A regional electricity utility buys by open tender. Its line crews repair masts on hillsides without roads, and carrying tools and insulators up takes half a shift. It needs a battery-powered cargo multicopter that travels in a crew van and lifts one crate at a time from a small clearing. One person readies it by hand, in gloves, without tools or loose parts. It must work in light rain. The tender asks that the utility's own technicians can change a damaged arm with hand tools.

The crate hangs from the utility's existing cradle, which grips two level round bars. Chargers for 44.4 V packs are already in the vans, and packs are exchanged at the far end.

The maker builds unmanned aircraft. It has machining, sheet-metal, printing, electronics and assembly shops, and regular suppliers of castings, composites, mouldings, extrusions, forgings, rubber, springs, motors and coatings.

| Need | Target or limit |
|---|---|
| Aircraft a year | 150 |
| Load | 20 kg |
| Cradle bars | 12 mm diameter, 154 mm between centres |
| Crate beneath the standing aircraft | 250 mm wide, 300 mm high |
| Mass with battery, no load | at most 25 kg |
| Circle swept by the rotors | at most 2.7 m |
| Packed, with rotors and battery | at most 1,150 x 1,100 x 750 mm |
| Power in loaded hover | 4.8 kW at 44.4 V |
| Loaded flight, a fifth of the charge left | 3 km at 10 m/s |
| Empty flight, a fifth of the charge left | 50 min |
| Touchdown with load | 1.2 m/s |
| One rotor lost, with load | controlled landing |
| Price with one battery | €15,000 |

The designer's answer:

## What 41 kg in the air asks for

I design to 21 kg empty, so 41 kg loaded, or 402 N. A touchdown at 1.2 m/s brings ½ × 41 × 1.2² = 30 J. Gusts and a lost rotor need reserve, so each arm is sized for 150 N of thrust.

## Rotor count and packing

At the 2.7 m limit, with 66 mm between tips:

| Choice | Sized at the limit | Verdict |
|---|---|---|
| Four rotors | 1.08 m each, 3.7 m² of disc | one failure ends control |
| **Six rotors** | 0.86 m each, 3.5 m² | the opposite rotor can idle, leaving two of each hand |
| Eight rotors | 0.70 m each, 3.1 m² | less disc, two more arms to pay for |
| Arms that come off | packs smallest | loose parts |
| Arms folding sideways | fits with the hinge near 460 mm | thrust works across the pin's play |
| **Arms folding down** | hinge at 427 mm | thrust closes the joint |

I take six 762 mm propellers on an 828 mm radius. They sweep 2 × 828 + 762 = 2,418 mm.

## A fold that thrust holds shut

The pin lies 27.5 mm under the arm's axis. In flight, 150 N × 0.401 m = 60 N m presses the end faces together above it. Folded by 120°, the motor stays about 75 mm off the ground.

Landing bends the joint the other way. A lever latch is quicker but pulls at one side. I use a captive union nut, M58 x 3, which pulls all round and releases in four turns. Disc springs press bronze plates on the tongue, so that a released arm doesn't drop freely. The arm needs 6.6 N m. Two packs of four springs would be too weak: bedded in, at a friction of 0.15, they could absorb 8.2 J over the fold, or 8.2 J / 2.09 rad = 3.9 N m. Two packs of eight give an estimated 7.8 N m, and 16.4 at a friction of 0.25.

## Arms, hub and legs

The inner tube is 35 x 1.5 mm in 7075. At the side clamp's mouth, 150 N × 727 mm / 1,268 mm³ = 86 MPa. The outer tube, 35 x 1.2 mm in 6061, has 150 × 312 / 1,041 = 45 MPa where it leaves the hinge. A touchdown at 1.4 m/s asks more: an estimated 115 N m at the hinge, or 115 / 0.401 = 287 N at the motor. That gives about 165 and 86 MPa, where the alloys yield at about 500 and 275. Carbon tubes would save about 0.8 kg on six arms. The mass limit doesn't need that, and the price aim decides for aluminium.

Two laser-cut 7075 plates, 45 mm apart, hold each arm in two split clamps. Four struts of 18 x 2 mm splay by 22.5° to clear the crate. By estimate they spring back from 41 J.

The cradle bars are 12 x 1.5 mm tubes on clips 110 mm apart. Half the load at mid-span gives 100 N × 110 / 4 / 116 mm³ = 24 MPa. A touchdown multiplies that. The arms then feel 115 / 6.6 = 17 times their weight; as much on the bars would be 24 × 17 = 408 MPa, too much for 6061. Their true share must be worked out before release, and may ask for 7075.

## Torque at the moving axes

| Axis | Needs | Has |
|---|---|---|
| Rotor, loaded hover | 69 N, for 42 kg; about 2.3 N m at 3,000 rpm | 3 N m rated |
| Rotor, peak | 150 N; about 4.9 N m at 4,400 rpm | 5 N m, only 2 % over an estimate: to be measured on a thrust stand |
| Fold, by hand | 6.6 N m to hold level | 7.8 N m at a friction of 0.15, 16.4 at 0.25 |
| Blade pivot | 0.11 N m of blade weight | 0.6 N m of friction |

The rotors are driven directly, without a reducer. Two 6901 bearings carry each shaft, and its head and end screw take the thrust. I buy stators and magnet rings as kits, and make base, bell and shaft to suit the pod.

Bought carbon blades would be stiffer still. At 900 of each hand a year, two moulds for carbon-filled nylon serve the price better. Glass-filled nylon would cost less, but warm and wet it would flutter at an estimated 4,550 rpm, against a top speed of 4,500, and a fluttering blade can break and fly off. I count on carbon to make the blade half as stiff again. Flutter speed rises with the root of stiffness, so that gives 4,550 × √1.5 = 5,570 rpm, to be confirmed by a spin test warm and wet.

## Energy: the target that gives way

Twelve 16 Ah cells hold 0.71 kWh, of which 0.57 is usable. At 4.8 kW that is 7 minutes. Empty, at about 1.8 kW, it is 19.

A pack grown to the 25 kg limit would weigh 7 kg and give about 35 minutes empty, still short of 50. Loaded hover would then take 4.8 × (45/42)^1.5 = 5.3 kW, over its limit. I keep the 3 kg pack.

## Leads through six hinges

Each speed controller's two 12 AWG leads and signal lead run uncut to plugs at the hub, in a flat sleeve of 13.2 x 5.6 mm. Waves in the inner tube hold 60 mm of slack, and the fold draws 39. Rubber anchors grip the leads on both sides of the hinge. One main plug isolates the battery.

Under the power board each arm has a fuse of 80 A. Without it, a short could burn the arm's leads, or blow the pack's fuse and stop all six rotors. The peak of 58 A is 73 % of its rating, so it shouldn't stop a rotor in flight. The pack's rated peak is 16 Ah × 20 C = 320 A, and through a short it can drive more. 320 A alone is four times the fuse's rating, and warms the leads by an estimated 50 K a second.

## Materials and processes at 150 a year

| Pieces | Material | Process | What it asks of the shape |
|---|---|---|---|
| Hub plates | 7075 | laser | flat, all holes through |
| Root clamps and caps, leg fittings, pod clamp, housing, lid | 6061 | milled | inside corners a cutter can leave |
| Hinge halves, motor base and bell | 6061 | turned, then milled | round bodies about one axis |
| Lock sleeve | 6061, hard anodised | profile, turned | constant outline |
| Motor shafts, blade pins | stainless 303 | turned | steps rising to one head |
| Blade holders and plates | 7075 | milled | flat seats, bored through |
| Tubes, struts, skids | 7075, 6061 | sawn, drilled, slotted | stock sizes |
| Tray, battery box, door | 5052, 1.5 mm | laser and bend | inside radius of 1.5 mm |
| Blades | PA6-CF30 | moulded | draft, cored eye |
| Dome | ASA | formed | tapered skirt |
| Collars, fillers, anchors | EPDM | cut | flat outlines |

Castings would need tools for each hinge half and still be machined on every fit, so at 900 a year I cut them from bar. Motor kits, bearings, controllers, battery, fuses, avionics, springs and screws are bought.

## Building it, and changing an arm

1. Lower clamps, board and leg sockets go on the lower plate, then caps and upper plate.
2. Each arm is finished on the bench and slides in until its slot meets a screw. Nuts draw the caps down, and a screw from above locks the tube.
3. Flight controller, legs, tray and box follow, then dome, balanced propellers and battery. The door's thumb screws are run into the box on the bench and peened over inside it, before the door is hung.

An arm comes out the same way: dome and flight controller off, leads unplugged, four nuts slackened, lock screw out. The side arms are locked by the two screws of the flight controller's base. If a short has blown the arm's fuse, which is soldered, the power board is changed too: it lifts out through the opening under the flight controller, with its main socket.

## Verdicts

| Target | Result |
|---|---|
| 150 a year | processes chosen to suit; capacity not shown until machine and assembly hours are worked out |
| 20 kg on 12 mm bars, 154 mm apart | bars met in size, their strength at touchdown not yet shown; lift to be tested. Estimated thrust of 6 × 125 N is 1.9 times the weight |
| Crate 250 x 300 mm | met: 300 mm between the struts at that height, 361 mm under the strut clamps |
| 25 kg empty | met at the design mass of 21 kg; piece estimates add up to 22, to be weighed |
| 2.7 m circle | met, 2.42 m |
| Packed size | met, about 1,035 x 970 x 616 mm with the blades turned inward |
| 4.8 kW | no margin: 6 × 2.3 N m × 314 rad/s = 4.3 kW at the shafts, 4.8 at 90 % efficiency; to be tested. That covers the 22 kg of the piece estimates: at 3,000 rpm the rotors lift 6 × 69 N = 414 N, or 42 kg |
| 3 km loaded | 5 minutes of the 7; to be tested |
| 50 min empty | **missed**, about 19; question to the utility: would that do, as packs are exchanged at the far end? |
| 1.2 m/s touchdown | to be drop tested; legs and arms sized for 1.4, the cradle bars not yet |
| One rotor lost | 402 / 4 = 101 N each, against 125; that takes 2.3 × 101 / 69 = 3.4 N m, over the rated 3, so the time until the motors overheat must be worked out; control to be tested |
| Light rain | to be tested: gasket and collars at the hub, but open motors |
| By hand, no loose parts | met for arms and rotors, with captive sleeves and folding blades, though 10 N m on a sleeve and the door's 12 mm thumb screws, both in gloves, and lifting an arm against the fold's springs, are to be tested; met at the battery door, whose two thumb screws would come out if turned too far, but for their peened ends: each thread stands 3 mm past its nut, 0.7 mm of it is peened over, and the other 2.3 mm allow the four turns, or 2 mm, that free the door |
| Arm change with hand tools | met, as above |
| €15,000 | not costed; served by aluminium tubes and moulded blades |

Other weak spots:
- At a friction of 0.25 the fold brakes with 16.4 N m, and lifting an arm at its pod takes (16.4 + 6.6) / 0.401 = 57 N, which can tip the aircraft unless the other hand holds the hub down.
- Eight nested springs rub on each other. Greased, that can cost an estimated tenth of the 7.8 N m at a friction of 0.15, which leaves 7.0 against the arm's 6.6. If an arm drops in the test, a thrust sleeve 0.1 mm longer must be fitted after bedding in, which brings back 20.6 J / 2.09 rad = 9.8 N m, less that tenth.
- An arm's fuse must open before the pack's own protection does, and must break all the current that the pack can drive through a short, which can be well above its rated 320 A.
- The supply current disturbs the compass, by an estimated 4 microtesla at 110 A. The flight controller is set to take that out by the measured current, to be tested in flight.

No release before these tests:
- Blades: spun warm and wet, beyond their top speed.
- Fold: an arm released after bedding in.
- Arm fuses: an arm's leads shorted, on a full pack.

design.py (build123d, millimetres) builds the pieces and their assembly, and ends with product, the parts list, where each made piece names the folder of its shop programs. Its other words: bodies: what moves as one, the first standing still; joins: how the copies of a body hold; joints: a tree, each at 0 in the pose drawn; stops: copies that meet at the end of a range; cables: drawn only; order: each copy with the way it comes from, and how far; show: about six seconds of the product at work; carries: the load of its use; yearly: how many are made in a year; spec: the ratings, loads, sizes and flows of such a product; drives: what moves each axis; tools: tool points with their payload; balances: it walks, flies, swims or balances. Part 1 of 3:

FILE: design.py
"""Folding-arm cargo hexacopter: 1656 mm diagonal, six 30 inch propellers, 20 kg of load."""
import functools
import math

from build123d import *


# ---------------------------------------------------------------- layout
ARMS = 6
ARM_Z = 545  # height of the arms' axes
ROTOR_R = 828  # hub centre to rotor axis
RED_ARMS = (4, 5)  # the front pair
PITCHES = {3: 0.5, 4: 0.7, 5: 0.8}
CLEAR = {3: 3.4, 4: 4.5, 5: 5.5}  # clearance holes

# ---------------------------------------------------------------- arm tubes
TUBE_D, TUBE_WALL = 35, 1.2
INNER_WALL = 1.5  # 7075: 86 MPa of bending at the root under 150 N of thrust
TUBE_START = 50  # inner end, from the hub centre
BOND_D = 35.2  # bonded sockets
CLAMP_PLAY = 0.1  # slit clamps slide on drawn tube
ROOT_SEAT = TUBE_D + 0.2  # the painted tube slides through two seats in line; the nuts then draw cap and upper plate down by this play
KEY_SLOT, KEY_MOUTH, KEY_LEAD = 4.2, 8, 3  # a slot in the tube's end runs onto a screw, which clocks and stops it

# ---------------------------------------------------------------- hub
PLATE_T, ROOF_T, HUB_GAP = 3, 2.5, 45
HUB_FLOOR, HUB_ROOF = ARM_Z - HUB_GAP / 2, ARM_Z + HUB_GAP / 2  # the plates' inner faces
HUB_UNDER, HUB_TOP = HUB_FLOOR - PLATE_T, HUB_ROOF + ROOF_T
LOWER_PLAN = (104, 152, 152, 0.27)  # half width, front, rear, roundness
UPPER_PLAN = (101, 148, 148, 0.25)
HATCH_R = 47.5  # to the flats of the opening that the power board lifts out through
CLAMP_T, CLAMP_W, CLAMP_BOLTS, CLAMP_GAP = 14, 54, 44, 1  # split root clamps; nuts at 2 N m give 76 MPa round the tube
CLAMP_LEAD, CLAMP_THREAD = 1.5, 10  # the lead-in lifts a cap that has dropped by the gap; the lower halves are tapped, so their bolts stand as studs
CLAMP_INNER, CLAMP_SIDE, CLAMP_CORNER = 57, 94, 139  # their places: all arms, side arms, diagonal arms
CLAMP_HOLE = 4.2  # close fit: the bolts carry 1.1 kN of shear from plate to plate at each clamp
DRIVER_HOLE = 8  # in the upper plate, over each screw of the leg sockets and the main socket
SPACER_D, SPACER_TAP = 6, 8
SPACER_AT = [(92, 52), (0, 125), (-92, 52), (-92, -52), (0, -125), (92, -52)]
COLLAR_D, COLLAR_BORE, COLLAR_L, COLLAR_FLAT = 44, 34, 10, 20
COLLAR_SIDE, COLLAR_CORNER = 106, 153
NOTCH_D = 42.8  # the dome squeezes each collar
FILLER_H, FILLER_T, FILLER_SQUEEZE = 14, 6, 0.4  # shuts the notch under a collar

# ---------------------------------------------------------------- dome
DOME_WALL = 2
DOME_SKIRT = [(519, 110, 158, 158, 0.3), (570, 107, 155, 155, 0.3)]  # z, half width, front, rear, roundness
DOME_CROWN = [(577, 106, 153, 154, 0.34), (585, 104, 148, 151, 0.42), (592, 100, 141, 146, 0.5), (597.5, 95, 132, 136, 0.6), (600.5, 90, 125, 119, 0.68), (602, 87, 121, 98, 0.74),
              (604.5, 83, 114, 76, 0.78), (609, 74, 100, 56, 0.82), (613, 61, 83, 40, 0.86), (615, 46, 64, 27, 0.9), (616, 28, 44, 14, 0.9)]
DOME_NOSE = 0.355  # width of nose and tail, as a share of the dome's
DOME_DRAFT = math.atan2(DOME_SKIRT[0][1] - DOME_SKIRT[1][1], DOME_SKIRT[1][0] - DOME_SKIRT[0][0])
DOME_SCREW_X, DOME_SCREW_Z, DOME_WASHER_T = 24, 527, 1
BAR_L, BAR_W, BAR_H, BAR_SCREW_X, BAR_SCREW_Y, BAR_TAP = 56, 12, 9, 10, 147, 7.5  # bars that take the dome's screws
GASKET_PLAN = (108.8, 156.8, 156.8, 0.3)  # keeps splashes out; the barometer breathes through the grommet

# ---------------------------------------------------------------- fold; x from the pin, along the arm
FOLD_R, PIN_DROP, FOLD_ANGLE = 427, 27.5, 120
ROOT_MOUTH, ROOT_FLOOR, ROOT_D = -39, 5, 49
BEAD_AT, BEAD_W, BEAD_D, BEAD_FLAT = -26, 16, 54, 26
NOSE_FROM, JOINT_FACE = 22, 32.5
# The sleeve is a union nut: it screws onto the root's nose, and its lip draws the knuckle's flange against the joint face, with 1.1 kN at 10 N m.
# A touchdown at 1.4 m/s bends the joint with 115 N m, which passes through faces and sleeve, not the tongue: 3 kN of pull, 28 MPa at the lip
LOCK_D, LOCK_PITCH, LOCK_TURNS, LOCK_LEAD = 58, 3, 4, 1.9  # thread M58 x 3, and the chamfer at its start; thread and lip run anodised and greased
LOCK_PLAY = 0.1  # the sleeve's thread is cut so much wider, and hard anodised with the rest
WAY_D, BAY_D, BAY_FROM = 30, 40, 8  # cable way through the joint, and the bay in which the leads bend
LUG_FROM, LUG_TO, LUG_W, LUG_ROOT, LUG_DROP, LUG_R, LUG_HEEL = -13, 11, 30, -19, 8, 7, 4
FORK_END, FORK_PLAY = -8.5, 0.2
PIN_D, PIN_L = 6, 40  # shoulder screw ISO 7379; its nut seats on the shoulder
TONGUE_W, EYE_R, TONGUE_TOP, TONGUE_UNDER, TONGUE_R = 14, 8.2, -15.5, -26, 6
TONGUE_NECK, TONGUE_RISE = 7, 15  # its top passes under the inner tube, then rises
STOP_FROM = 2.5  # folded, its underside lies flat on the fork's bridge from so far under the pin
BUSH_D, BUSH_L, BUSH_SINK = 8, 6, 0.5
# The fold's brake: greased disc springs press a plate on each side of the tongue with 5.3 kN. At a friction of 0.25 that is 16.4 N m; the arm needs 6.6 N m to stay level.
# At 0.15 it takes 20.6 J over the fold, and 16.4 J after 0.1 of bedding in, which is 7.8 N m
FRICTION_T, FRICTION_PLAY = 1.5, 0.15
THRUST_D, SPRING_SEAT, SPRING_SINK = 10, 13.5, 1.8  # the sleeve slides in one cheek of the fork; the springs start in a counterbore
HINGE_SPRING, HINGE_NESTED, HINGE_SQUEEZE = (6.2, 12.5, 0.7, 1), 8, 0.225  # DIN 2093 A 12.5: bore, outside, thickness, free height; two packs rim to rim, each so far squeezed
KNUCKLE_D, KNUCKLE_FLOOR, KNUCKLE_END, KNUCKLE_FLAT = 50, 43, 89, 24
FLANGE_D, FLANGE_TO, RING_AT, RING_D, RING_CORD, RING_GROOVE = 54, 58, 54, 51, 2, 2.7  # O-ring 51 x 2
KNUCKLE_WAY, KNUCKLE_WEB = 28, 2  # the shoulder between the leads' anchor and the tube
SLEEVE_L, SLEEVE_D = 45, 64
SLEEVE_THREAD, SLEEVE_RELIEF, RELIEF_D, LIP_BORE, LIP_LEAD = 11, 5, 58.4, 50.2, 0.5
SLEEVE_BORE, SLEEVE_LEAD = 54.6, (0.5, 1.5)  # the O-ring is squeezed 10 % and greased, and drags about 1 N m
RIB_W, RIB_SPAN, RIB_R = 12, 72, 2
FLAT_L, RUN_OUT = 8, 5  # flats for the screws that key the tube, and the radius at their ends
LOCK_TRAVEL = LOCK_TURNS * LOCK_PITCH
CROSS_AT = NOSE_FROM + SLEEVE_L + LOCK_TRAVEL + 3.5  # their heads stop the sleeve

# ---------------------------------------------------------------- pod; x from the rotor axis, z from the arm's axis
POD_FROM, POD_END = -74, 36
GRIP_FROM, GRIP_D, GRIP_TOP, GRIP_BORE = -42, 43, 20, TUBE_D + CLAMP_PLAY
KEEL_W, KEEL_DROP, KEEL_SLIT = 16, 30, 2
KEEL_SLANT = (7, 11)  # its inner end is cut back so far, over this height
PINCH_X, PINCH_Z = (-30.5, -6, 18.5), -24.5
WINDOW_X, WINDOW_W, WINDOW_LOW, WINDOW_HIGH = (-21, 19), 7, -11, 14
SEAT_X, SEAT_Y, SEAT_TAP, GRIP_TAP = (-33, 9), 17, 8.2, 7  # the housing's screws
SINK_D = 9  # countersink for ISO 10642 M4
PORT_X, PORT_L, PORT_W, PORT_R = 25, 16, 20, 4.5  # the leads' way, which their XT60 passes with 2 to spare; in the tube it is a slot, open to the end
LOCATE_X = -1
CAP_SCREW_Y, CAP_SCREW_Z = 17, 15
HOUSING_W, HOUSING_H, HOUSING_WALL, HOUSING_FLOOR, HOUSING_R, CAVITY_R = 50, 27, 2, 3, 3, 4.5
LID_T, PLUG_H, PLUG_PLAY = 2, 10, 0.1
LID_WEB, RECESS_FROM, RECESS_TO, RECESS_W = 6, -70.3, 32.5, 36.6  # the recess locates the speed controller
FOOT_SINK = (8, 2.4)  # the motor screws lie under its face
LID_SCREW_X, LID_SCREW_DROP = (-47, 18), 8.5
BLANK_AT, BLANK_TAP = (-35, 20.5), 6  # two black screws beside the motor shut spare threads
FINS, FIN_FROM, FIN_T, FIN_GAP, FIN_H, FIN_W = 5, -72, 1.5, 4.3, 4, 44
MOTOR_Z = GRIP_TOP + HOUSING_H + LID_T
ESC_FROM, ESC_L, ESC_W, ESC_H, ESC_R = -70, 84, 36, 19, 5  # its leads leave the outer end
ESC_SCREW_X, ESC_SCREW_Y, ESC_PLATE = (-62, 6), 15, 6  # four screws through its base plate
PAD_T = 0.5  # a hard, glass-reinforced pad under the whole base plate
PHASE_X, PHASE_Y, PHASE_D, PHASE_SLOT, PHASE_BUSH_T, PHASE_SQUEEZE = 28.5, (-5.6, 0, 5.6), 3.6, (19, 7.5), 5, 0.6  # the phase leads and their bush
CAP_FLANGE_D, CAP_FLANGE_T, CAP_EAR, CAP_D, CAP_H, CAP_WALL, CAP_DRAFT = 40, 2.5, 3.8, 37, 16, 2, 1.5
LENS_D, LENS_H = 22, 4
POD_LOOP, POD_LEAD_Y, POD_RUN, PHASE_Z = 14, 7, 40, 32  # radius of the leads' bow from the controller into the tube, and their run to the sleeve; where the phase leads leave it
CHEEK_IN, CHEEK_OUT, CHEEK_R, CHEEK_DROP, CHEEK_HOLE = 6, 9, 11.5, 24, 6  # fork for a nozzle or lamp
LAMP_D, LAMP_FLAT, BOARD_T = 34, 15, 1.6  # the flat keys the board in its cap

# ---------------------------------------------------------------- motor; z from the lid
MOTOR_D, RING_IN, RING_FROM, RING_TO = 90, 86.6, 6, 32.5
MAGNETS, MAGNET_W, MAGNET_IN = 40, 5.4, 81.8
STATOR_D, STATOR_BORE, YOKE_D, SLOTS, STACK_FROM, STACK_H, COIL_OVER = 81, 44, 53, 36, 9, 20, 2.5
BASE_D, BASE_T, BASE_SHOULDER, BASE_BOSS, BASE_H, BASE_BORE = 74, 4, 47, 30, 32, 21
PILOT_D, PILOT_H, PILOT_DEPTH = 28, 1, 1.3
FOOT_PCD, FOOT_TAP = 35, 7.5  # motor foot, 4 x M4
VENTS, VENT_L, VENT_W = 6, 20, 8
BEARING_D, BEARING_BORE, BEARING_W, BEARING_Z, BEARING_TIGHT = 24, 12, 6, (5, 26), 0.01  # 6901
BELL_UNDER, BELL_TOP, BELL_FLAT, BELL_SKIRT = 33, 39, 38, 82.6
BELL_CROWN, BELL_RIM, SPIGOT_H, SPIGOT_TIGHT = (41, 36), 0.8, 3, 0.1
BELL_WINDOW, BELL_WINDOW_R = [(22, 6), (39.5, 12.5)], 3.5
SHAFT_SEAT, SHAFT_TIGHT, SHAFT_HEAD, SHAFT_HEAD_H, SHAFT_TAP = 13, 0.04, 15, 2.5, 11
JOURNAL_PLAY, SHAFT_SHORT = 0.015, 0.3  # the shaft slides in by hand and ends short, so that its screw clamps inner rings and spacer
DISTANCE_D, DISTANCE_COLLAR, DISTANCE_STEP = 15.5, 20.5, 2  # that spacer; its collar centres it in the base until the shaft comes
PROP_PCD = 23  # propeller seat, 4 x M3

# ---------------------------------------------------------------- propeller; z from the bell's top
HOLDER_L, HOLDER_W, HOLDER_T, HOLDER_R, BLOCK_L, BLOCK_R = 88, 28, 4, 10, 32, 3
BLADE_AT, COVER_T, COVER_SINK = 33, 5, (6, 3)
# A blade pulls 1.5 kN hovering and 3.2 kN at 4400 rpm. That gives 113 MPa in the pin, 23 under the bush, 55 beside it, and 19 in neck and blade with 28 at the eye's rim; 47 % of each in hover
PIVOT_D, PIVOT_PLAY, PIVOT_SEAT, PIVOT_TAP = 10, 0.025, 2.5, 10
PIVOT_HEAD, PIVOT_HEAD_H, PIVOT_SINK, PIVOT_SLOT = 14, 1.5, 1.2, (1.5, 1)
WASHER_BORE, WASHER_D, WASHER_T = 10.2, 24, 0.5
BLADE_SPRING, BLADE_SQUEEZE = (10.2, 20, 0.5, 1.15), 0.35  # DIN 2093 C 20: 225 N, and 0.6 N m of friction against 0.11 of a blade's weight
BLADE_ROOT_R, BLADE_ROOT_T, BLADE_BORE, BLADE_EDGE, BLADE_CAMBER = 16, 12, 12, 0.7, 0.06
BLADE_DRAFT, BLADE_BLEND = 1, (2, 2.7)  # on the eye's walls; its rim slopes down to the neck, so wide and so deep
BLADE_CORE = (11, 12.8, 4)  # a ring is cored out between hub and rim: radii and depth
BLADE_GAP = BLADE_ROOT_T + 2 * WASHER_T + BLADE_SPRING[3] - BLADE_SQUEEZE
# A 30 x 11 propeller: 69 N at 3000 rpm and 2.3 N m, hovering with load; 150 N at 4400 rpm and 4.9 N m
# The blade is coned by a degree, so that its pull cancels the thrust's bending at the root
# The sections are 10 to 12 % thick: with full quasi-steady lift, flutter starts at an estimated 5570 rpm in warm, wet nylon filled with carbon, and at 4550 with glass
BLADE_ROWS = [  # x from the pivot, leading edge y and z, chord, twist, thickness, and how far the aerofoil is filled out to the neck's oval, which lies on the line of pull
    (0, 15.5, 0, 31, 0, 6, 1), (6, 15.9, 0, 31.8, 0, 6, 1), (13, 16, 0, 32, 0, 6, 1), (28, 17.5, 1.7, 37, 5, 6, 0.8), (46, 20, 4.7, 49, 13, 6.1, 0.35), (68, 23, 6, 60, 15, 6.2, 0),
    (98, 23.5, 6.5, 62, 14.5, 6.2, 0), (146, 21, 6.5, 57, 12.5, 6.2, 0), (200, 18, 7, 50, 10.5, 6, 0), (254, 15, 7.5, 42, 9, 5, 0), (300, 12, 8, 33, 8, 3.4, 0),
    (330, 9.5, 8.5, 25, 7.5, 2.3, 0), (348, 5, 8.5, 15, 7, 1.4, 0)]
BLOCK_CORNER = (BLOCK_L / 2 - BLOCK_R - BLADE_AT, HOLDER_W / 2 - BLOCK_R)  # from the pivot; a blade's flank meets the block here
BLADE_SWING = math.degrees(math.atan2(*BLOCK_CORNER[::-1]) - math.asin((BLADE_ROOT_R + BLOCK_R) / math.hypot(*BLOCK_CORNER)))

# ---------------------------------------------------------------- legs; in a leg's fittings z runs up the strut, x outboard
SPLAY, STRUT_Y, STRUT_D, LEG_WALL = 22.5, 55, 18, 1.5
STRUT_WALL = 2  # 7075: the four struts spring back from 41 J, a touchdown at 1.4 m/s with load
SKID_X, SKID_D, SKID_L, FOAM_D, FOAM_BORE = 277, 20, 552, 35, 19
SKID_Z, STRUT_BORE, SKID_BORE = FOAM_D / 2, STRUT_D + CLAMP_PLAY, SKID_D + CLAMP_PLAY
BUNG_D, BUNG_T, BUNG_L = 34, 4, 12
SOCKET_HEAD, SOCKET_W, SOCKET_HEAD_H, SOCKET_R = (-15, 17.5), 42, 16, 4
SOCKET_D, SOCKET_L, SOCKET_FLOOR, SOCKET_SCREW, SOCKET_TAP = 24, 42, 9, (6, 14), 8.2
SOCKET_BOLT, BOLT_SEAT, BOLT_SPOT, BOLT_HOLE = -21, 11.5, 8, 3.2  # a bolt crosses the strut in its socket and in its clamp, on the neutral axis
EAR_W, EAR_SCREW, SLIT_W, SLIT_R, SLIT_END = 13, (13.5, -35), 1.5, 16, (23, -24)
TEE_D, TEE_L, TEE_NECK, TEE_H, TEE_FLOOR, TEE_WEB, TEE_SCREW = 25, 34, 16, 42, 12, 10, (13.5, 23)
TEE_SEAT = 12  # a bolt crosses tee and skid, on the skid's neutral axis
INSIDE_R, SPOT_D = 4.3, 6  # milled inside corners; spot faces
SIN, COS = math.sin(math.radians(SPLAY)), math.cos(math.radians(SPLAY))
STRUT_SPAN = (HUB_UNDER - SKID_Z) / COS
STRUT_L = STRUT_SPAN - SOCKET_FLOOR - TEE_FLOOR
STRUT_TOP_X = SKID_X - STRUT_SPAN * SIN

# ---------------------------------------------------------------- tray and battery
RAIL_D, CROSS_Z, RAIL_X, RAIL_RISE, RAIL_L = 12, 377, 77, 14, 138
BAND_D, BAND_H, BAND_W, BAND_REACH, BAND_FORK, BAND_ROOT, BAND_PINCH, BAND_PIN = 25, 20, 20, 30, 12.2, 15.5, -12.5, (-24, 4)  # strut clamps
BAND_DOWN = (HUB_UNDER - CROSS_Z + BAND_PIN[0] * SIN + BAND_PIN[1] * COS) / COS  # along the strut, from its top
CROSS_OVER, CROSS_WALL = 5, 3  # cross tube beyond its screw, and a wall that takes the tray's threads
CLIP_W, CLIP_WALL, CLIP_R, CLIP_BORE = 18, 2, 3, 12.2
BOX_W, BOX_L, BOX_TOP, BOX_H, BOX_T = 114, 194, 468, 84, 1.5
TRAY_T, TRAY_L, TRAY_LIP, TRAY_SCREW_X = 1.5, 184, 18, 30
TRAY_Z = CROSS_Z + RAIL_D / 2
LIP_SCREW_Y, LIP_SCREW_Z, DOOR_SCREW_Z = 82, 392, 455  # the rear pair in the lips are the door's pivots
DOOR_WING_L, DOOR_WING_R, DOOR_PLAY, CLINCH_HOLE = 31, 4, 0.3, 4.2
DOOR_PIN_D, DOOR_PIN_L, BOX_CHAMFER = 5, 2, 5  # the door swings down past the walls' cut corners
CATCH_D, CATCH_L, CATCH_SLOT, CATCH_TURNS = 6, 6, 3.6, 4  # a thumb screw's collar stands in each wing; so many turns out, the wing's slot passes its thread
FINGER_Y, FINGER_Z, FINGER_H, FINGER_R = 70, 426, 30, 6  # cut-outs to grip the pack by, behind the door's wings
PACK_W, PACK_L, PACK_H, CUSHION_T = 98, 185, 76, 5  # 0.71 kWh at 515 Wh/L
WALL_PAD, WALL_PAD_R, WALL_PAD_Z = (36, 20, 9), 5, 420  # the pack squeezes those on the walls by 28 %, with about 45 N each, and the door's with about 30
LEAD_Z, LEAD_GAP, LEAD_D, LEAD_NOTCH = 444, 11, 8.2, 26  # 6 AWG
MAIN_Y, MAIN_Z, MAIN_W, MAIN_H, MAIN_L, MAIN_SCREW, MAIN_TAP = 78, 496, 26, 13, 20, 8, 8  # QS8 plug
GROMMET_HOLE = 40  # the main socket passes it, soldered to the power board

# ---------------------------------------------------------------- electronics
PDB_R, PDB_CORNER, POST_H, POST_R, POST_ANGLES = 46, 8, 15, 46, (30, 150, 270)
PDB_Z = HUB_FLOOR + POST_H
XT_PIN_R, XT_PITCH, XT_PIN_D, XT_W, XT_H, XT_L = 22, 7.2, 2.7, 15.5, 8.2, 16  # XT60PW-F
XT_TAB_AT, XT_TAB = (6, 6.75), (1.7, 0.6)  # slots for its two retention tabs
FUSE_AT, FUSE_BOX = 38, (12, 10, 5)  # an arm's fuse, under the board and outboard of the arm's socket
LEAD_HOLE, CAN_R, OUTLET_R = 5.6, 29, 38.5  # for the battery leads' fine-stranded 6 AWG; where the signal sockets and the two outlets stand
# Hollow silicone balls of 0.3 N/mm under 0.14 kg, with the steel tray: 15 Hz upright, and no mode above 23 Hz with shear counted; the rotors turn at 35 to 73 Hz
DAMPER_AT, DAMPER_D, DAMPER_H, DAMPER_HOLE, DAMPER_FLANGE = (22, 13), 14, 12, 7, (10.5, 2)
TAPE_T, TAPE_HOLE = 3, 12  # foam tape lifts the controller over the balls' flanges
DECK_W, DECK_L, DECK_T, BRIDGE_W = 76, 46, 2, 30
PILOT_BOX = (72, 46, 16)
GNSS_Y, GNSS_D, GNSS_H, GNSS_POST, GNSS_TAP = -96, 38, 11, 14, 9  # 110 A give 4 microtesla of level field at its compass; the flight controller takes that out by the measured current
WIRE_D, CAN_D = 4.6, 3  # 12 AWG in silicone, and the signal lead
HARNESS_W, HARNESS_T, HARNESS_DROP = 13.2, 5.6, 9  # an arm's leads, side by side in a flat braided sleeve; how far under the axis they pass the fold
SLACK_WAVES = 5  # their slack lies in waves in the inner tube
ANCHOR_T, ANCHOR_AT, ANCHOR_SQUEEZE, ANCHOR_THROAT = 8, 70, 1, 2  # rubber plugs grip them at the hub and in the knuckle
GUIDE_BORE, GUIDE_L, GUIDE_T, GUIDE_PLAY = 28.5, 10, 2, 0.4  # a nylon bush covers the tube's end at the fold; the hinge root traps its flange
UNIT_X, UNIT_Y, RADIO_BOX, REGULATOR_BOX = 30, 92, (30, 44, 12), (32, 48, 13)
AERIAL_AT, AERIAL_D, AERIAL_L, AERIAL_STUD, AERIAL_HOLE = (32, 130), 9, 45, 8, 6.4  # two stubs under the tail, clear of both plates

LOW, HIGH = (Align.CENTER, Align.CENTER, Align.MIN), (Align.CENTER, Align.CENTER, Align.MAX)
UP, DOWN = (0, 0, 1), (0, 0, -1)


# ================================================================ helpers
def polar(r, angle):
    return r * math.cos(math.radians(angle)), r * math.sin(math.radians(angle))


def corners(x, y):
    return [(x, y), (-x, y), (-x, -y), (x, -y)]


def bolt_circle(pcd):
    return [polar(pcd / 2, 45 + 90 * i) for i in range(4)]


def facing(at, way):
    """The place of a screw whose head, or a nut whose top, looks along way."""
    return Location(Plane(origin=at, z_dir=way))


def section(points):
    """A closed outline in the XZ plane."""
    return Face(Wire.make_polygon([(x, 0, z) for x, z in points]))


def hole(at, way, d, depth):
    add(Solid.make_cylinder(d / 2, depth, Plane(origin=at, z_dir=way)), mode=Mode.SUBTRACT)


def tapped(at, way, d, depth):
    """A blind thread, with its core drilled two pitches deeper."""
    hole(at, way, d, depth)
    hole(at, way, d - PITCHES[d], depth + 2 * PITCHES[d])


def round_corners(sketch, points, r):
    fillet([v for v in sketch.vertices() if any(math.hypot(v.X - x, v.Y - y) < 0.05 for x, y in points)], r)


def tube(d, wall, length):
    with BuildSketch() as ring:
        Circle(d / 2)
        Circle(d / 2 - wall, mode=Mode.SUBTRACT)
    return Solid.extrude(ring.sketch.face(), (0, 0, length))


def disc_spring(bore, d, t, free):
    """Unloaded, its outer edge on z = 0."""
    with BuildPart() as disc:
        revolve(section([(d / 2, 0), (d / 2, t), (bore / 2, free), (bore / 2, free - t)]), Axis.Z)
    return disc.part


def octagon(half, front, rear, roundness):
    """The hub's plan: flat sides, nose and tail, and a facet square to each diagonal arm."""
    nose = DOME_NOSE * half
    fall = (half - nose) * math.tan(math.radians(30))
    flanks = [(half, fall - front), (half, rear - fall), (-half, rear - fall), (-half, fall - front)]
    ends = [(nose, rear), (-nose, rear), (-nose, -front), (nose, -front)]
    with BuildSketch() as plan:
        Polygon(*flanks[:2], *ends[:2], *flanks[2:], *ends[2:], align=None)
        round_corners(plan, flanks, 0.7 * half * roundness)
        round_corners(plan, ends, 1.15 * half * roundness)
    return plan.sketch.face()


def hexagon(flats_r, corner_r):
    with BuildSketch() as plan:
        RegularPolygon(flats_r, 6, major_radius=False, rotation=30)
        fillet(plan.vertices(), corner_r)
    return plan.sketch.face()


def on_arm(k, r, y=0.0, z=0.0):
    """A point of arm k: r along it, y to its left, z above its axis."""
    (x0, y0), (x1, y1) = polar(r, 60 * k), polar(y, 60 * k + 90)
    return [x0 + x1, y0 + y1, ARM_Z + z]


def arm_way(k, r, y=0.0, z=0.0):
    return [*on_arm(k, r, y)[:2], z]


def collar_place(k):
    return COLLAR_CORNER if k % 3 else COLLAR_SIDE


def clamp_places(k):
    return CLAMP_INNER, CLAMP_CORNER if k % 3 else CLAMP_SIDE


ROOT_BOLTS = [tuple(on_arm(k, r, s * CLAMP_BOLTS / 2)[:2]) for k in range(ARMS) for r in clamp_places(k) for s in (1, -1)]
TUBE_KEYS = [tuple(on_arm(k, CLAMP_INNER)[:2]) for k in range(ARMS)]
LEGS = [(1, -STRUT_Y), (1, STRUT_Y), (-1, STRUT_Y), (-1, -STRUT_Y)]  # side, y
LEG_SCREWS = [(side * STRUT_TOP_X + dx, y + dy) for side, y in LEGS for dx, dy in corners(*SOCKET_SCREW)]
POSTS = [polar(POST_R, a) for a in POST_ANGLES]
MAIN_SCREWS = [(s * MAIN_SCREW, MAIN_Y + MAIN_L / 2) for s in (1, -1)]
BRIDGE_SCREWS, AERIALS = TUBE_KEYS[::3], corners(*AERIAL_AT)[:2]
LOCK_SCREWS = [at for at in TUBE_KEYS if at not in BRIDGE_SCREWS]  # the side arms are locked by the damper base's screws


# ================================================================ hub
LOWER_HOLES = {CLAMP_HOLE: ROOT_BOLTS, CLEAR[4]: TUBE_KEYS + LEG_SCREWS, CLEAR[3]: SPACER_AT + POSTS + MAIN_SCREWS + corners(BAR_SCREW_X, BAR_SCREW_Y),
               AERIAL_HOLE: AERIALS, GROMMET_HOLE: [(0, 0)]}
UPPER_HOLES = {CLAMP_HOLE: ROOT_BOLTS, CLEAR[4]: TUBE_KEYS, CLEAR[3]: SPACER_AT + [(0, GNSS_Y)], DRIVER_HOLE: LEG_SCREWS + MAIN_SCREWS + AERIALS}


def make_lower_plate():
    with BuildPart() as plate:
        with BuildSketch():
            add(octagon(*LOWER_PLAN))
            for d, places in LOWER_HOLES.items():
                with Locations(*places):
                    Circle(d / 2, mode=Mode.SUBTRACT)
        extrude(amount=PLATE_T)
    return plate.part


def make_upper_plate():
    with BuildPart() as plate:
        with BuildSketch():
            add(octagon(*UPPER_PLAN))
            add(hexagon(HATCH_R, 10), mode=Mode.SUBTRACT)
            for d, places in UPPER_HOLES.items():
                with Locations(*places):
                    Circle(d / 2, mode=Mode.SUBTRACT)
        extrude(amount=ROOF_T)
    return plate.part


def clamp_half():
    """About the tube's axis x. The middle thread takes the screw that stops the tube, or the one that locks it."""
    r, end = ROOT_SEAT / 2, CLAMP_T / 2
    with BuildPart() as half:
        with Locations((0, 0, CLAMP_GAP / 2)):
            Box(CLAMP_T, CLAMP_W, (HUB_GAP - CLAMP_GAP) / 2, align=LOW)
        revolve(section([(-end, 0), (-end, r + CLAMP_LEAD), (CLAMP_LEAD - end, r), (end - CLAMP_LEAD, r), (end, r + CLAMP_LEAD), (end, 0)]), Axis.X, mode=Mode.SUBTRACT)
        hole((0, 0, 0), UP, 4, HUB_GAP)
    return half.part


def make_root_clamp():
    with BuildPart() as clamp:
        add(clamp_half())
        for s in (1, -1):
            hole((0, s * CLAMP_BOLTS / 2, 0), UP, CLAMP_HOLE, HUB_GAP / 2 - CLAMP_THREAD)
            hole((0, s * CLAMP_BOLTS / 2, 0), UP, 4, HUB_GAP)
    return clamp.part


def make_root_cap():
    with BuildPart() as cap:
        add(clamp_half())
        for s in (1, -1):
            hole((0, s * CLAMP_BOLTS / 2, 0), UP, CLAMP_HOLE, HUB_GAP)
    return cap.part


def make_plate_spacer():
    with BuildPart() as spacer:
        Cylinder(SPACER_D / 2, HUB_GAP, align=LOW)
        chamfer(spacer.edges().filter_by(GeomType.CIRCLE), 0.3)
        tapped((0, 0, 0), UP, 3, SPACER_TAP)
        tapped((0, 0, HUB_GAP), DOWN, 3, SPACER_TAP)
    return spacer.part


def collar_outline(less=0.0):
    """Round, with a flat below."""
    with BuildSketch() as end:
        Circle(COLLAR_D / 2 - less)
        with Locations((0, less - COLLAR_FLAT)):
            Rectangle(COLLAR_D, COLLAR_D, align=(Align.CENTER, Align.MAX), mode=Mode.SUBTRACT)
    return end.sketch.face()


def make_arm_collar():
    with BuildPart() as collar:
        extrude(collar_outline(), COLLAR_L, dir=UP)
        hole((0, 0, 0), UP, COLLAR_BORE, COLLAR_L)
    return collar.part


def make_notch_filler():
    with BuildPart() as filler:
        with BuildSketch():
            with Locations((0, -HUB_GAP / 2)):
                Rectangle(NOTCH_D + 2 * FILLER_SQUEEZE, FILLER_H, align=(Align.CENTER, Align.MIN))
            add(collar_outline(FILLER_SQUEEZE), mode=Mode.SUBTRACT)
        extrude(amount=FILLER_T)
    return filler.part


def dome_body(wall=0.0, below=0.0):
    """The dome's outside, or the room a wall inside it, which goes on below the rim."""
    (z0, *foot, full), (z1, *knee, _) = DOME_SKIRT
    inset = wall / math.cos(DOME_DRAFT)
    skirt = [(z0 - below, *(v - inset + below * math.tan(DOME_DRAFT) for v in foot), full), (z1, *(v - inset for v in knee), full)]
    rows, crown = [DOME_SKIRT[1], *DOME_CROWN, (DOME_CROWN[-1][0], 0, 0, 0)], [skirt[1]]
    for before, row, after in zip(rows, rows[1:], rows[2:]):
        slopes = [(before[i] - after[i]) / (after[0] - before[0]) for i in (1, 2, 3)]
        drop = wall * slopes[0] / math.hypot(1, slopes[0])
        crown.append((row[0] - drop, *(v + s * drop - wall * math.hypot(1, s) for v, s in zip(row[1:4], slopes)), row[4]))
    with BuildPart() as body:
        for part in (skirt, crown):
            add(Solid.make_loft([(Pos(0, 0, z) * octagon(*plan)).outer_wire() for z, *plan in part]))
    return body.part


def dome_screws():
    """Where each screw meets the skirt, and the skirt's normal there."""
    y = DOME_SKIRT[0][2] - (DOME_SCREW_Z - DOME_SKIRT[0][0]) * math.tan(DOME_DRAFT)
    return [(Vector(x, v, DOME_SCREW_Z), Vector(0, math.copysign(math.cos(DOME_DRAFT), v), math.sin(DOME_DRAFT))) for x, v in corners(DOME_SCREW_X, y)]


def make_dome():
    with BuildPart() as dome:
        add(dome_body())
        add(dome_body(DOME_WALL, 1), mode=Mode.SUBTRACT)
        for k in range(ARMS):  # a notch for each arm's collar
            with BuildSketch(Plane(origin=on_arm(k, clamp_places(k)[1]), x_dir=arm_way(k, 0, 1), z_dir=arm_way(k, 1))):
                Circle(NOTCH_D / 2)
                Rectangle(NOTCH_D, HUB_GAP, align=(Align.CENTER, Align.MAX))
            extrude(amount=30, mode=Mode.SUBTRACT)
        for at, out in dome_screws():
            hole(at + out, -out, CLEAR[3], 2 * DOME_WALL)
    return dome.part


BAR_FACE = DOME_SKIRT[0][2] - DOME_WALL / math.cos(DOME_DRAFT) - (HUB_FLOOR - DOME_SKIRT[0][0]) * math.tan(DOME_DRAFT)  # the skirt's inside at the lower plate
BAR_SECTION = [(0, 0), (-BAR_H * math.tan(DOME_DRAFT), BAR_H), (-BAR_W, BAR_H), (-BAR_W, 0)]


def bar_screws():
    return [(at - out * DOME_WALL - Vector(0, BAR_FACE, HUB_FLOOR), out) for at, out in dome_screws()[:2]]


def make_dome_bar():
    with BuildPart() as bar:
        with BuildSketch(Plane.YZ):
            Polygon(*BAR_SECTION, align=None)
        extrude(amount=BAR_L / 2, both=True)
        for s in (1, -1):
            hole((s * BAR_SCREW_X, BAR_SCREW_Y - BAR_FACE, 0), UP, 3, BAR_H)
        for at, out in bar_screws():
            tapped(at, -out, 3, BAR_TAP)
    return bar.part


def make_dome_gasket():
    with BuildPart() as gasket:
        extrude(octagon(*GASKET_PLAN), PLATE_T)
        extrude(octagon(*LOWER_PLAN), PLATE_T, mode=Mode.SUBTRACT)
    return gasket.part


# ================================================================ arms
INNER_L, INNER_BORE = FOLD_R + ROOT_FLOOR - GUIDE_T - TUBE_START, TUBE_D - 2 * INNER_WALL
OUTER_START = FOLD_R + KNUCKLE_FLOOR
OUTER_L = ROTOR_R + POD_END - OUTER_START
ALONG = Plane.YZ  # a tube laid along x


def key_slot():
    """Open to the tube's inner end, with a flared mouth."""
    end, flare = CLAMP_INNER - TUBE_START, [(-KEY_MOUTH / 2, KEY_MOUTH / 2), (0, KEY_MOUTH / 2), (KEY_LEAD, KEY_SLOT / 2)]
    with BuildSketch() as slot:
        SlotCenterPoint((end / 2, 0), (end, 0), KEY_SLOT)
        Polygon(*[(x, -y) for x, y in flare], *flare[::-1], align=None)
    return slot.sketch.face()


def make_inner_tube():
    with BuildPart() as arm:
        add(ALONG * tube(TUBE_D, INNER_WALL, INNER_L))
        extrude(key_slot(), TUBE_D, dir=DOWN, mode=Mode.SUBTRACT)
        hole((CLAMP_INNER - TUBE_START, 0, 0), UP, CLEAR[4], TUBE_D)
        hole((FOLD_R + BEAD_AT - TUBE_START, 0, 0), UP, 4.2, TUBE_D)
    return arm.part


def lead_slot():
    """Lets the pod slide on with its leads hanging."""
    with BuildSketch() as slot, Locations((ROTOR_R + PORT_X + PORT_L / 2 - OUTER_START, 0)):
        RectangleRounded(2 * PORT_L, PORT_W, PORT_R)
    return slot.sketch.face()


def make_outer_tube():
    with BuildPart() as arm:
        add(ALONG * tube(TUBE_D, TUBE_WALL, OUTER_L))
        hole((CROSS_AT - KNUCKLE_FLOOR, 0, TUBE_D), DOWN, 4.2, 2 * TUBE_D)
        hole((ROTOR_R + LOCATE_X - OUTER_START, 0, 0), (0, 1, 0), 3.2, TUBE_D)
        extrude(lead_slot(), TUBE_D, dir=UP, mode=Mode.SUBTRACT)
    return arm.part


def anchor(bore):
    """Opens at its throat to go over the leads; the bore squeezes it onto them."""
    with BuildPart() as plug:
        with BuildSketch():
            Circle((bore + ANCHOR_SQUEEZE) / 2)
            with Locations((0, -HARNESS_DROP)):
                SlotOverall(HARNESS_W, HARNESS_T, mode=Mode.SUBTRACT)
                Rectangle(ANCHOR_THROAT, bore, align=(Align.CENTER, Align.MAX), mode=Mode.SUBTRACT)
        extrude(amount=ANCHOR_T)
    return plug.part


def make_lead_anchor():
    return anchor(INNER_BORE)


def make_fold_anchor():
    """Holds the leads flat, and away from the joint faces as they close."""
    return anchor(WAY_D)


ROOT_BAY = [(JOINT_FACE, BAY_D / 2 + 1), (JOINT_FACE - 1, BAY_D / 2), (BAY_FROM + 4, BAY_D / 2), (BAY_FROM, WAY_D / 2)]
ROOT_SOCKET = [(ROOT_MOUTH, BOND_D / 2 + 0.8), (ROOT_MOUTH + 0.8, BOND_D / 2), (ROOT_FLOOR, BOND_D / 2), (ROOT_FLOOR, WAY_D / 2)]
ROOT_OUTSIDE = [(ROOT_MOUTH, ROOT_D / 2 - 1.5), (ROOT_MOUTH + 1.5, ROOT_D / 2), (NOSE_FROM, ROOT_D / 2), (NOSE_FROM, LOCK_D / 2), (JOINT_FACE - LOCK_LEAD, LOCK_D / 2),
                (JOINT_FACE, LOCK_D / 2 - LOCK_LEAD)]
LUG_BOTTOM = -PIN_DROP - LUG_DROP
FORK_SIDE = TONGUE_W / 2 + FRICTION_T  # one cheek lies here; the other, with the thrust sleeve, stands off by the play
FORK_W = 2 * FORK_SIDE + FORK_PLAY


def make_hinge_root():
    """The fixed half of the fold: tube socket, fork and threaded nose."""
    with BuildPart() as root:
        revolve(section(ROOT_BAY + ROOT_SOCKET[::-1] + ROOT_OUTSIDE), Axis.X)
        with BuildSketch(Plane.XZ):
            with BuildLine():
                bead = ThreePointArc((BEAD_AT - BEAD_W / 2, ROOT_D / 2), (BEAD_AT, BEAD_D / 2), (BEAD_AT + BEAD_W / 2, ROOT_D / 2))
                Line(bead @ 1, bead @ 0)
            make_face()
        revolve(axis=Axis.X)
        with BuildSketch(Plane.XZ) as lug:
            Polygon((LUG_FROM, LUG_BOTTOM), (LUG_TO, LUG_BOTTOM), (LUG_TO, LUG_ROOT), (LUG_FROM, LUG_ROOT), align=None)
            round_corners(lug, [(LUG_TO, LUG_BOTTOM)], LUG_R)
            round_corners(lug, [(LUG_FROM, LUG_BOTTOM)], LUG_HEEL)
        extrude(amount=LUG_W / 2, both=True)
        with Locations((FORK_END, FORK_PLAY / 2, -WAY_D / 4)):
            Box(JOINT_FACE - FORK_END, FORK_W, LOCK_D, align=(Align.MIN, Align.CENTER, Align.MAX), mode=Mode.SUBTRACT)
        hole((0, 0, -PIN_DROP), (0, -1, 0), PIN_D, LUG_W)
        hole((0, 0, -PIN_DROP), (0, 1, 0), THRUST_D, LUG_W)
        hole((0, LUG_W / 2, -PIN_DROP), (0, -1, 0), SPRING_SEAT, SPRING_SINK)
        with Locations((BEAD_AT, 0, BEAD_FLAT)):
            Box(BEAD_W, BEAD_D, BEAD_D, align=LOW, mode=Mode.SUBTRACT)
        hole((BEAD_AT, 0, 0), UP, 4, BEAD_D)
    return root.part


def make_friction_plate():
    """Its straight edge bears on the fork's bridge, so it can't turn with the tongue."""
    back = FORK_END + FRICTION_PLAY
    with BuildPart() as plate:
        with BuildSketch() as plan:
            Circle(LUG_DROP)
            Rectangle(-back, 2 * LUG_DROP, align=(Align.MAX, Align.CENTER))
            round_corners(plan, corners(back, LUG_DROP), 0.5)
            Circle(PIN_D / 2 + FRICTION_PLAY, mode=Mode.SUBTRACT)
        extrude(amount=FRICTION_T)
    return plate.part


PACK_FREE = HINGE_SPRING[3] + (HINGE_NESTED - 1) * HINGE_SPRING[2]
SPRINGS_Y = PIN_L - LUG_W / 2 - PACK_FREE + HINGE_SQUEEZE  # where the two packs meet
THRUST_L, THRUST_R = SPRINGS_Y - PACK_FREE + HINGE_SQUEEZE - FORK_SIDE, THRUST_D / 2 - 0.015
THRUST_OUTSIDE = [(THRUST_R - 0.3, 0), (THRUST_R, 0.3), (THRUST_R, THRUST_L)]


def make_thrust_sleeve():
    """Its length sets the springs' squeeze, and is faced to suit the measured stack."""
    with BuildPart() as sleeve:
        revolve(section([(PIN_D / 2, 0), *THRUST_OUTSIDE, (PIN_D / 2, THRUST_L)]), Axis.Z)
    return sleeve.part


def tongue_outline():
    """Side view. The slope under the eye lies on the fork's bridge when the arm is folded."""
    slope, rise = math.radians(FOLD_ANGLE + 180), TONGUE_UNDER + PIN_DROP
    reach, turn = math.hypot(FORK_END, STOP_FROM), slope + math.atan2(STOP_FROM, -FORK_END)
    heel, stop = [(r * math.cos(a), r * math.sin(a) - PIN_DROP) for r, a in ((EYE_R, turn - math.acos(EYE_R / reach)), (reach, turn))]
    knee = ((-FORK_END - rise * math.sin(slope)) / math.cos(slope), TONGUE_UNDER)
    neck = (TONGUE_NECK, EYE_R - PIN_DROP)
    with BuildSketch() as side:
        with BuildLine():
            Polyline(heel, stop, knee, (JOINT_FACE, TONGUE_UNDER), (JOINT_FACE, TONGUE_TOP), (TONGUE_RISE, TONGUE_TOP), neck, (0, neck[1]))
            ThreePointArc((0, neck[1]), (-EYE_R, -PIN_DROP), heel)
        make_face()
        round_corners(side, [knee, neck], TONGUE_R)
    return side.sketch.face()


ANCHOR_FLOOR = KNUCKLE_FLOOR - KNUCKLE_WEB
KNUCKLE_INSIDE = [(KNUCKLE_END, BOND_D / 2 + 0.8), (KNUCKLE_END - 0.8, BOND_D / 2), (KNUCKLE_FLOOR, BOND_D / 2), (KNUCKLE_FLOOR, KNUCKLE_WAY / 2), (JOINT_FACE, KNUCKLE_WAY / 2)]
KNUCKLE_OUTSIDE = [(JOINT_FACE, FLANGE_D / 2), (FLANGE_TO, FLANGE_D / 2), (FLANGE_TO, KNUCKLE_D / 2), (KNUCKLE_END - 1.5, KNUCKLE_D / 2), (KNUCKLE_END, KNUCKLE_D / 2 - 1.5)]


def make_hinge_knuckle():
    """The moving half of the fold: tongue, flange and tube socket."""
    with BuildPart() as knuckle:
        revolve(section(KNUCKLE_INSIDE + KNUCKLE_OUTSIDE), Axis.X)
        add(ALONG.offset(RING_AT - RING_GROOVE / 2) * tube(RING_D + 10, 5, RING_GROOVE), mode=Mode.SUBTRACT)
        hole((JOINT_FACE, 0, 0), (1, 0, 0), WAY_D, ANCHOR_FLOOR - JOINT_FACE)
        hole((JOINT_FACE, -FLANGE_D / 2, TONGUE_UNDER - RUN_OUT), (0, 1, 0), 2 * RUN_OUT, FLANGE_D)  # the tongue's underside runs out here
        extrude(Plane.XZ * tongue_outline(), TONGUE_W / 2, both=True)
        hole((0, TONGUE_W / 2, -PIN_DROP), (0, -1, 0), BUSH_D, TONGUE_W)
        with BuildSketch(Plane.XZ), Locations(*[(CROSS_AT, s * (KNUCKLE_FLAT + RUN_OUT)) for s in (1, -1)]):
            SlotCenterToCenter(FLAT_L, 2 * RUN_OUT)
        extrude(amount=KNUCKLE_D, both=True, mode=Mode.SUBTRACT)
        hole((CROSS_AT, 0, KNUCKLE_D / 2), DOWN, 4, KNUCKLE_D)
    return knuckle.part


def sleeve_outline():
    with BuildSketch() as plan:
        Circle(SLEEVE_D / 2)
        Rectangle(RIB_W, RIB_SPAN)
        round_corners(plan, corners(RIB_W / 2, RIB_SPAN / 2) + corners(RIB_W / 2, math.sqrt(SLEEVE_D**2 - RIB_W**2) / 2), RIB_R)
    return plan.sketch.face()


RELIEF_TO, LIP_AT = SLEEVE_THREAD + SLEEVE_RELIEF, FLANGE_TO - NOSE_FROM
SLEEVE_MOUTH = [(LOCK_D / 2, 0), (LOCK_D / 2, SLEEVE_THREAD), (RELIEF_D / 2, SLEEVE_THREAD), (RELIEF_D / 2, RELIEF_TO)]
RING_ENTRY = [(SLEEVE_BORE / 2 + SLEEVE_LEAD[0], RELIEF_TO), (SLEEVE_BORE / 2, RELIEF_TO + SLEEVE_LEAD[1])]
SLEEVE_LIP = [(SLEEVE_BORE / 2, LIP_AT), (LIP_BORE / 2 + LIP_LEAD, LIP_AT), (LIP_BORE / 2, LIP_AT + LIP_LEAD), (LIP_BORE / 2, SLEEVE_L)]


def make_lock_sleeve():
    """Captive on the knuckle. It is home when its lip bears on the flange; four turns back it is off the root's thread."""
    with BuildPart() as sleeve:
        extrude(sleeve_outline(), SLEEVE_L)
        revolve(section([(0, 0), *SLEEVE_MOUTH, *RING_ENTRY, *SLEEVE_LIP, (0, SLEEVE_L)]), Axis.Z, mode=Mode.SUBTRACT)
    return sleeve.part


# ================================================================ pods
def grip_outline():
    """The pod clamp's section: flat seat above, keel for the pinch screws below."""
    with BuildSketch() as end:
        Circle(GRIP_D / 2)
        split(bisect_by=Plane.XZ, keep=Keep.TOP)
        Rectangle(GRIP_D, GRIP_TOP, align=(Align.CENTER, Align.MIN))
        Rectangle(KEEL_W, KEEL_DROP, align=(Align.CENTER, Align.MAX))
        round_corners(end, corners(GRIP_D / 2, GRIP_TOP), 1.5)
        round_corners(end, corners(KEEL_W / 2, KEEL_DROP) + corners(KEEL_W / 2, math.sqrt(GRIP_D**2 - KEEL_W**2) / 2), 1)
    return end.sketch.face()


KEEL_CUT = [(GRIP_FROM, KEEL_SLANT[1] - KEEL_DROP), (GRIP_FROM + KEEL_SLANT[0], -KEEL_DROP), (GRIP_FROM, -KEEL_DROP)]
SEAT_SCREWS = [(x, s * SEAT_Y) for x in SEAT_X for s in (1, -1)]
ESC_SCREWS = [(x, s * ESC_SCREW_Y) for x in ESC_SCREW_X for s in (1, -1)]
BLANKS = [(BLANK_AT[0], s * BLANK_AT[1]) for s in (1, -1)]

def make_pod_clamp():
    with BuildPart() as clamp:
        extrude(Plane.YZ.offset(GRIP_FROM) * grip_outline(), POD_END - GRIP_FROM, dir=(1, 0, 0))
        revolve(section([(GRIP_FROM, 0), (GRIP_FROM, GRIP_BORE / 2 + 0.5), (GRIP_FROM + 0.5, GRIP_BORE / 2), (POD_END, GRIP_BORE / 2), (POD_END, 0)]), Axis.X, mode=Mode.SUBTRACT)
        extrude(section(KEEL_CUT), GRIP_D, both=True, mode=Mode.SUBTRACT)
        Box(-2 * POD_FROM, KEEL_SLIT, KEEL_DROP, align=HIGH, mode=Mode.SUBTRACT)
        with BuildSketch(Plane.XZ), Locations(*[(x, (WINDOW_LOW + WINDOW_HIGH) / 2) for x in WINDOW_X]):
            SlotOverall(WINDOW_HIGH - WINDOW_LOW, WINDOW_W, rotation=90)
        extrude(amount=GRIP_D, both=True, mode=Mode.SUBTRACT)
        with BuildSketch(), Locations((PORT_X, 0)):
            RectangleRounded(PORT_L, PORT_W, PORT_R)
        extrude(amount=GRIP_TOP, mode=Mode.SUBTRACT)
        for x in PINCH_X:
            hole((x, 0, PINCH_Z), (0, 1, 0), CLEAR[3], KEEL_W / 2)
            hole((x, 0, PINCH_Z), (0, -1, 0), 3, KEEL_W / 2)
        hole((LOCATE_X, 0, 0), (0, 1, 0), 3, GRIP_D)
        for s in (1, -1):
            tapped((POD_END, s * CAP_SCREW_Y, CAP_SCREW_Z), (-1, 0, 0), 3, GRIP_TAP)
        for x, y in SEAT_SCREWS:
            tapped((x, y, GRIP_TOP), DOWN, 4, SEAT_TAP)
    return clamp.part


POD_L, POD_MID = POD_END - POD_FROM, (POD_END + POD_FROM) / 2
CAVITY_L, CAVITY_W = POD_L - 2 * HOUSING_WALL, HOUSING_W - 2 * HOUSING_WALL
LID_SCREW_Z = HOUSING_H + LID_T - LID_SCREW_DROP


def make_pod_housing():
    with BuildPart() as housing:
        with BuildSketch(), Locations((POD_MID, 0)):
            RectangleRounded(POD_L, HOUSING_W, HOUSING_R)
        extrude(amount=HOUSING_H)
        with BuildSketch(Plane.XY.offset(HOUSING_FLOOR)), Locations((POD_MID, 0)):
            RectangleRounded(CAVITY_L, CAVITY_W, CAVITY_R)
        extrude(amount=HOUSING_H, mode=Mode.SUBTRACT)
        with BuildSketch(), Locations((PORT_X, 0)):
            RectangleRounded(PORT_L, PORT_W, PORT_R)
        extrude(amount=HOUSING_FLOOR, mode=Mode.SUBTRACT)
        with Locations(*[(x, y, HOUSING_FLOOR) for x, y in SEAT_SCREWS]):
            CounterSinkHole(CLEAR[4] / 2, SINK_D / 2, HOUSING_FLOOR, 90)
        for s in (1, -1):
            for x in LID_SCREW_X:
                hole((x, 0, LID_SCREW_Z), (0, s, 0), CLEAR[3], HOUSING_W)
    return housing.part


FIN_X = [FIN_FROM + FIN_T / 2 + i * (FIN_T + FIN_GAP) for i in range(FINS)]
PLUG_Z = -LID_T - PLUG_H


def make_pod_lid():
    """Motor seat and heat sink; z = 0 is the seat."""
    with BuildPart() as lid:
        with BuildSketch(), Locations((POD_MID, 0)):
            RectangleRounded(POD_L, HOUSING_W, HOUSING_R)
        extrude(amount=-LID_T)
        with BuildSketch(Plane.XY.offset(-LID_T)), Locations((POD_MID, 0)):
            RectangleRounded(CAVITY_L - PLUG_PLAY, CAVITY_W - PLUG_PLAY, CAVITY_R)
        extrude(amount=-PLUG_H)
        chamfer(lid.edges().group_by(Axis.Z)[0], 0.4)
        with BuildSketch(Plane.XY.offset(-LID_WEB)), Locations(((RECESS_FROM + RECESS_TO) / 2, 0)):
            RectangleRounded(RECESS_TO - RECESS_FROM, RECESS_W, CAVITY_R)
        extrude(amount=-PLUG_H, mode=Mode.SUBTRACT)
        with Locations(*[(x, 0) for x in FIN_X]):
            Box(FIN_T, FIN_W, FIN_H, align=LOW)
        hole((0, 0, 0), DOWN, PILOT_D, PILOT_DEPTH)
        for x, y in bolt_circle(FOOT_PCD):
            hole((x, y, 0), DOWN, CLEAR[4], LID_WEB)
            hole((x, y, -LID_WEB), UP, *FOOT_SINK)
        with BuildSketch(), Locations((PHASE_X, 0)):
            SlotOverall(*PHASE_SLOT, rotation=90)
        extrude(amount=-LID_WEB, mode=Mode.SUBTRACT)
        for x, y in ESC_SCREWS:
            hole((x, y, 0), DOWN, 3, LID_WEB)
        for x, y in BLANKS:
            tapped((x, y, 0), DOWN, 3, BLANK_TAP)
        for x in LID_SCREW_X:
            hole((x, CAVITY_W / 2, -LID_SCREW_DROP), (0, -1, 0), 3, CAVITY_W)
    return lid.part


def make_lead_bush():
    with BuildPart() as bush:
        with BuildSketch():
            SlotOverall(*(size + PHASE_SQUEEZE for size in PHASE_SLOT), rotation=90)
            with Locations(*[(0, y) for y in PHASE_Y]):
                Circle(PHASE_D / 2, mode=Mode.SUBTRACT)
        extrude(amount=PHASE_BUSH_T)
    return bush.part


def controller_plan():
    with BuildSketch() as plan:
        with Locations((ESC_FROM + ESC_L / 2, 0)):
            RectangleRounded(ESC_L, ESC_W, ESC_R)
        with Locations(*ESC_SCREWS):
            Circle(CLEAR[3] / 2, mode=Mode.SUBTRACT)
    return plan.sketch.face()


def make_speed_controller():
    with BuildPart() as unit:
        extrude(controller_plan(), ESC_H, dir=DOWN)
        with BuildSketch(Plane.XY.offset(-ESC_PLATE)), Locations(*[(x, math.copysign(ESC_W / 2, y)) for x, y in ESC_SCREWS]):
            SlotCenterToCenter(ESC_W - 2 * ESC_SCREW_Y, 6.5, rotation=90)
        extrude(amount=-ESC_H, mode=Mode.SUBTRACT)
    return unit.part


def make_thermal_pad():
    with BuildPart() as pad:
        extrude(controller_plan(), PAD_T, dir=DOWN)
    return pad.part


def cap_room():
    """The hollow of the lamp cap, with the board's seat."""
    lean, inner = math.tan(math.radians(CAP_DRAFT)), CAP_D / 2 - CAP_WALL
    roof = CAP_H - CAP_WALL
    with BuildPart() as room:
        revolve(section([(0, 0), (LAMP_D / 2 + 0.2, 0), (LAMP_D / 2 + 0.15, BOARD_T), (inner, BOARD_T), (inner - roof * lean, roof),
                         (LENS_D / 2 - 1.5, roof), (LENS_D / 2 - 3.5, roof + LENS_H), (0, roof + LENS_H)]), Axis.Z)
        split(bisect_by=Plane(origin=(0, -LAMP_FLAT - 0.15, 0), z_dir=(0, 1, -lean)))
        fillet(room.edges().filter_by(lambda e: e.center().Z > roof - 0.1 and e.length > LENS_H + 1), 0.8)
    return room.part


def cap_body():
    """z points out along the arm, y up."""
    lean = math.tan(math.radians(CAP_DRAFT))
    with BuildPart() as body:
        revolve(section([(0, 0), (CAP_D / 2, 0), (CAP_D / 2 - CAP_H * lean, CAP_H), (LENS_D / 2, CAP_H), (LENS_D / 2 - 2, CAP_H + LENS_H), (0, CAP_H + LENS_H)]), Axis.Z)
        fillet(body.edges().filter_by(GeomType.CIRCLE).filter_by(lambda e: e.center().Z > 1), 1.2)
        with BuildSketch():
            Circle(CAP_FLANGE_D / 2)
            for s in (1, -1):
                SlotCenterPoint((s * CAP_SCREW_Y / 2, CAP_SCREW_Z / 2), (s * CAP_SCREW_Y, CAP_SCREW_Z), 2 * CAP_EAR)
        extrude(amount=CAP_FLANGE_T)
        with BuildSketch(Plane.YZ) as cheek:
            with BuildLine():
                Polyline((-CHEEK_DROP + CHEEK_R, CHEEK_R), (-CHEEK_DROP + CHEEK_R, 0), (-CHEEK_DROP - CHEEK_R - CHEEK_R * lean, 0), (-CHEEK_DROP - CHEEK_R, CHEEK_R))
                ThreePointArc((-CHEEK_DROP - CHEEK_R, CHEEK_R), (-CHEEK_DROP, 2 * CHEEK_R), (-CHEEK_DROP + CHEEK_R, CHEEK_R))
            make_face()
        outline = extrude(Plane.YZ * cheek.sketch_local.face(), CAP_D, both=True, mode=Mode.PRIVATE)
        body.pending_faces.clear()
        for s in (1, -1):
            wedge = section([(s * (CHEEK_IN - 0.3), 0), (s * (CHEEK_OUT + 0.3), 0), (s * (CHEEK_OUT - 0.3), 3 * CHEEK_R), (s * (CHEEK_IN + 0.3), 3 * CHEEK_R)])
            add(outline & Solid.extrude(wedge, (0, -CAP_D - CHEEK_R, 0)))
    return body.part


def make_lamp_cap():
    with BuildPart() as cap:
        add(cap_body())
        add(cap_room(), mode=Mode.SUBTRACT)
        for s in (1, -1):
            hole((s * CAP_SCREW_Y, CAP_SCREW_Z, 0), UP, CLEAR[3], CAP_FLANGE_T)
        hole((CAP_D, -CHEEK_DROP, CHEEK_R), (-1, 0, 0), CHEEK_HOLE, 2 * CAP_D)
    return cap.part


def make_lamp_board():
    with BuildPart() as board:
        Cylinder(LAMP_D / 2, BOARD_T, align=LOW)
        split(bisect_by=Plane.XZ.offset(LAMP_FLAT), keep=Keep.BOTTOM)
    return board.part


# ================================================================ motors
STACK_TO = STACK_FROM + STACK_H
BASE_HUB = STATOR_BORE - 0.06  # bond line for the stator
BASE_OUTSIDE = [(PILOT_D / 2 - 0.33, -PILOT_H), (PILOT_D / 2 - 0.03, 0.3 - PILOT_H), (PILOT_D / 2 - 0.03, 0), (BASE_D / 2, 0), (BASE_D / 2, BASE_T - 0.5), (BASE_D / 2 - 0.5, BASE_T),
                (BASE_SHOULDER / 2, BASE_T), (BASE_SHOULDER / 2, STACK_FROM), (BASE_HUB / 2, STACK_FROM), (BASE_HUB / 2, STACK_TO - 0.6), (BASE_HUB / 2 - 0.6, STACK_TO),
                (BASE_BOSS / 2, STACK_TO), (BASE_BOSS / 2, BASE_H)]
RACE_R = (BEARING_D - BEARING_TIGHT) / 2
BASE_INSIDE = [(RACE_R + 0.4, BASE_H), (RACE_R, BASE_H - 0.4), (RACE_R, BEARING_Z[1]), (BASE_BORE / 2, BEARING_Z[1]), (BASE_BORE / 2, BEARING_Z[0] + BEARING_W),
               (RACE_R, BEARING_Z[0] + BEARING_W), (RACE_R, 0.4 - PILOT_H), (RACE_R + 0.4, -PILOT_H)]
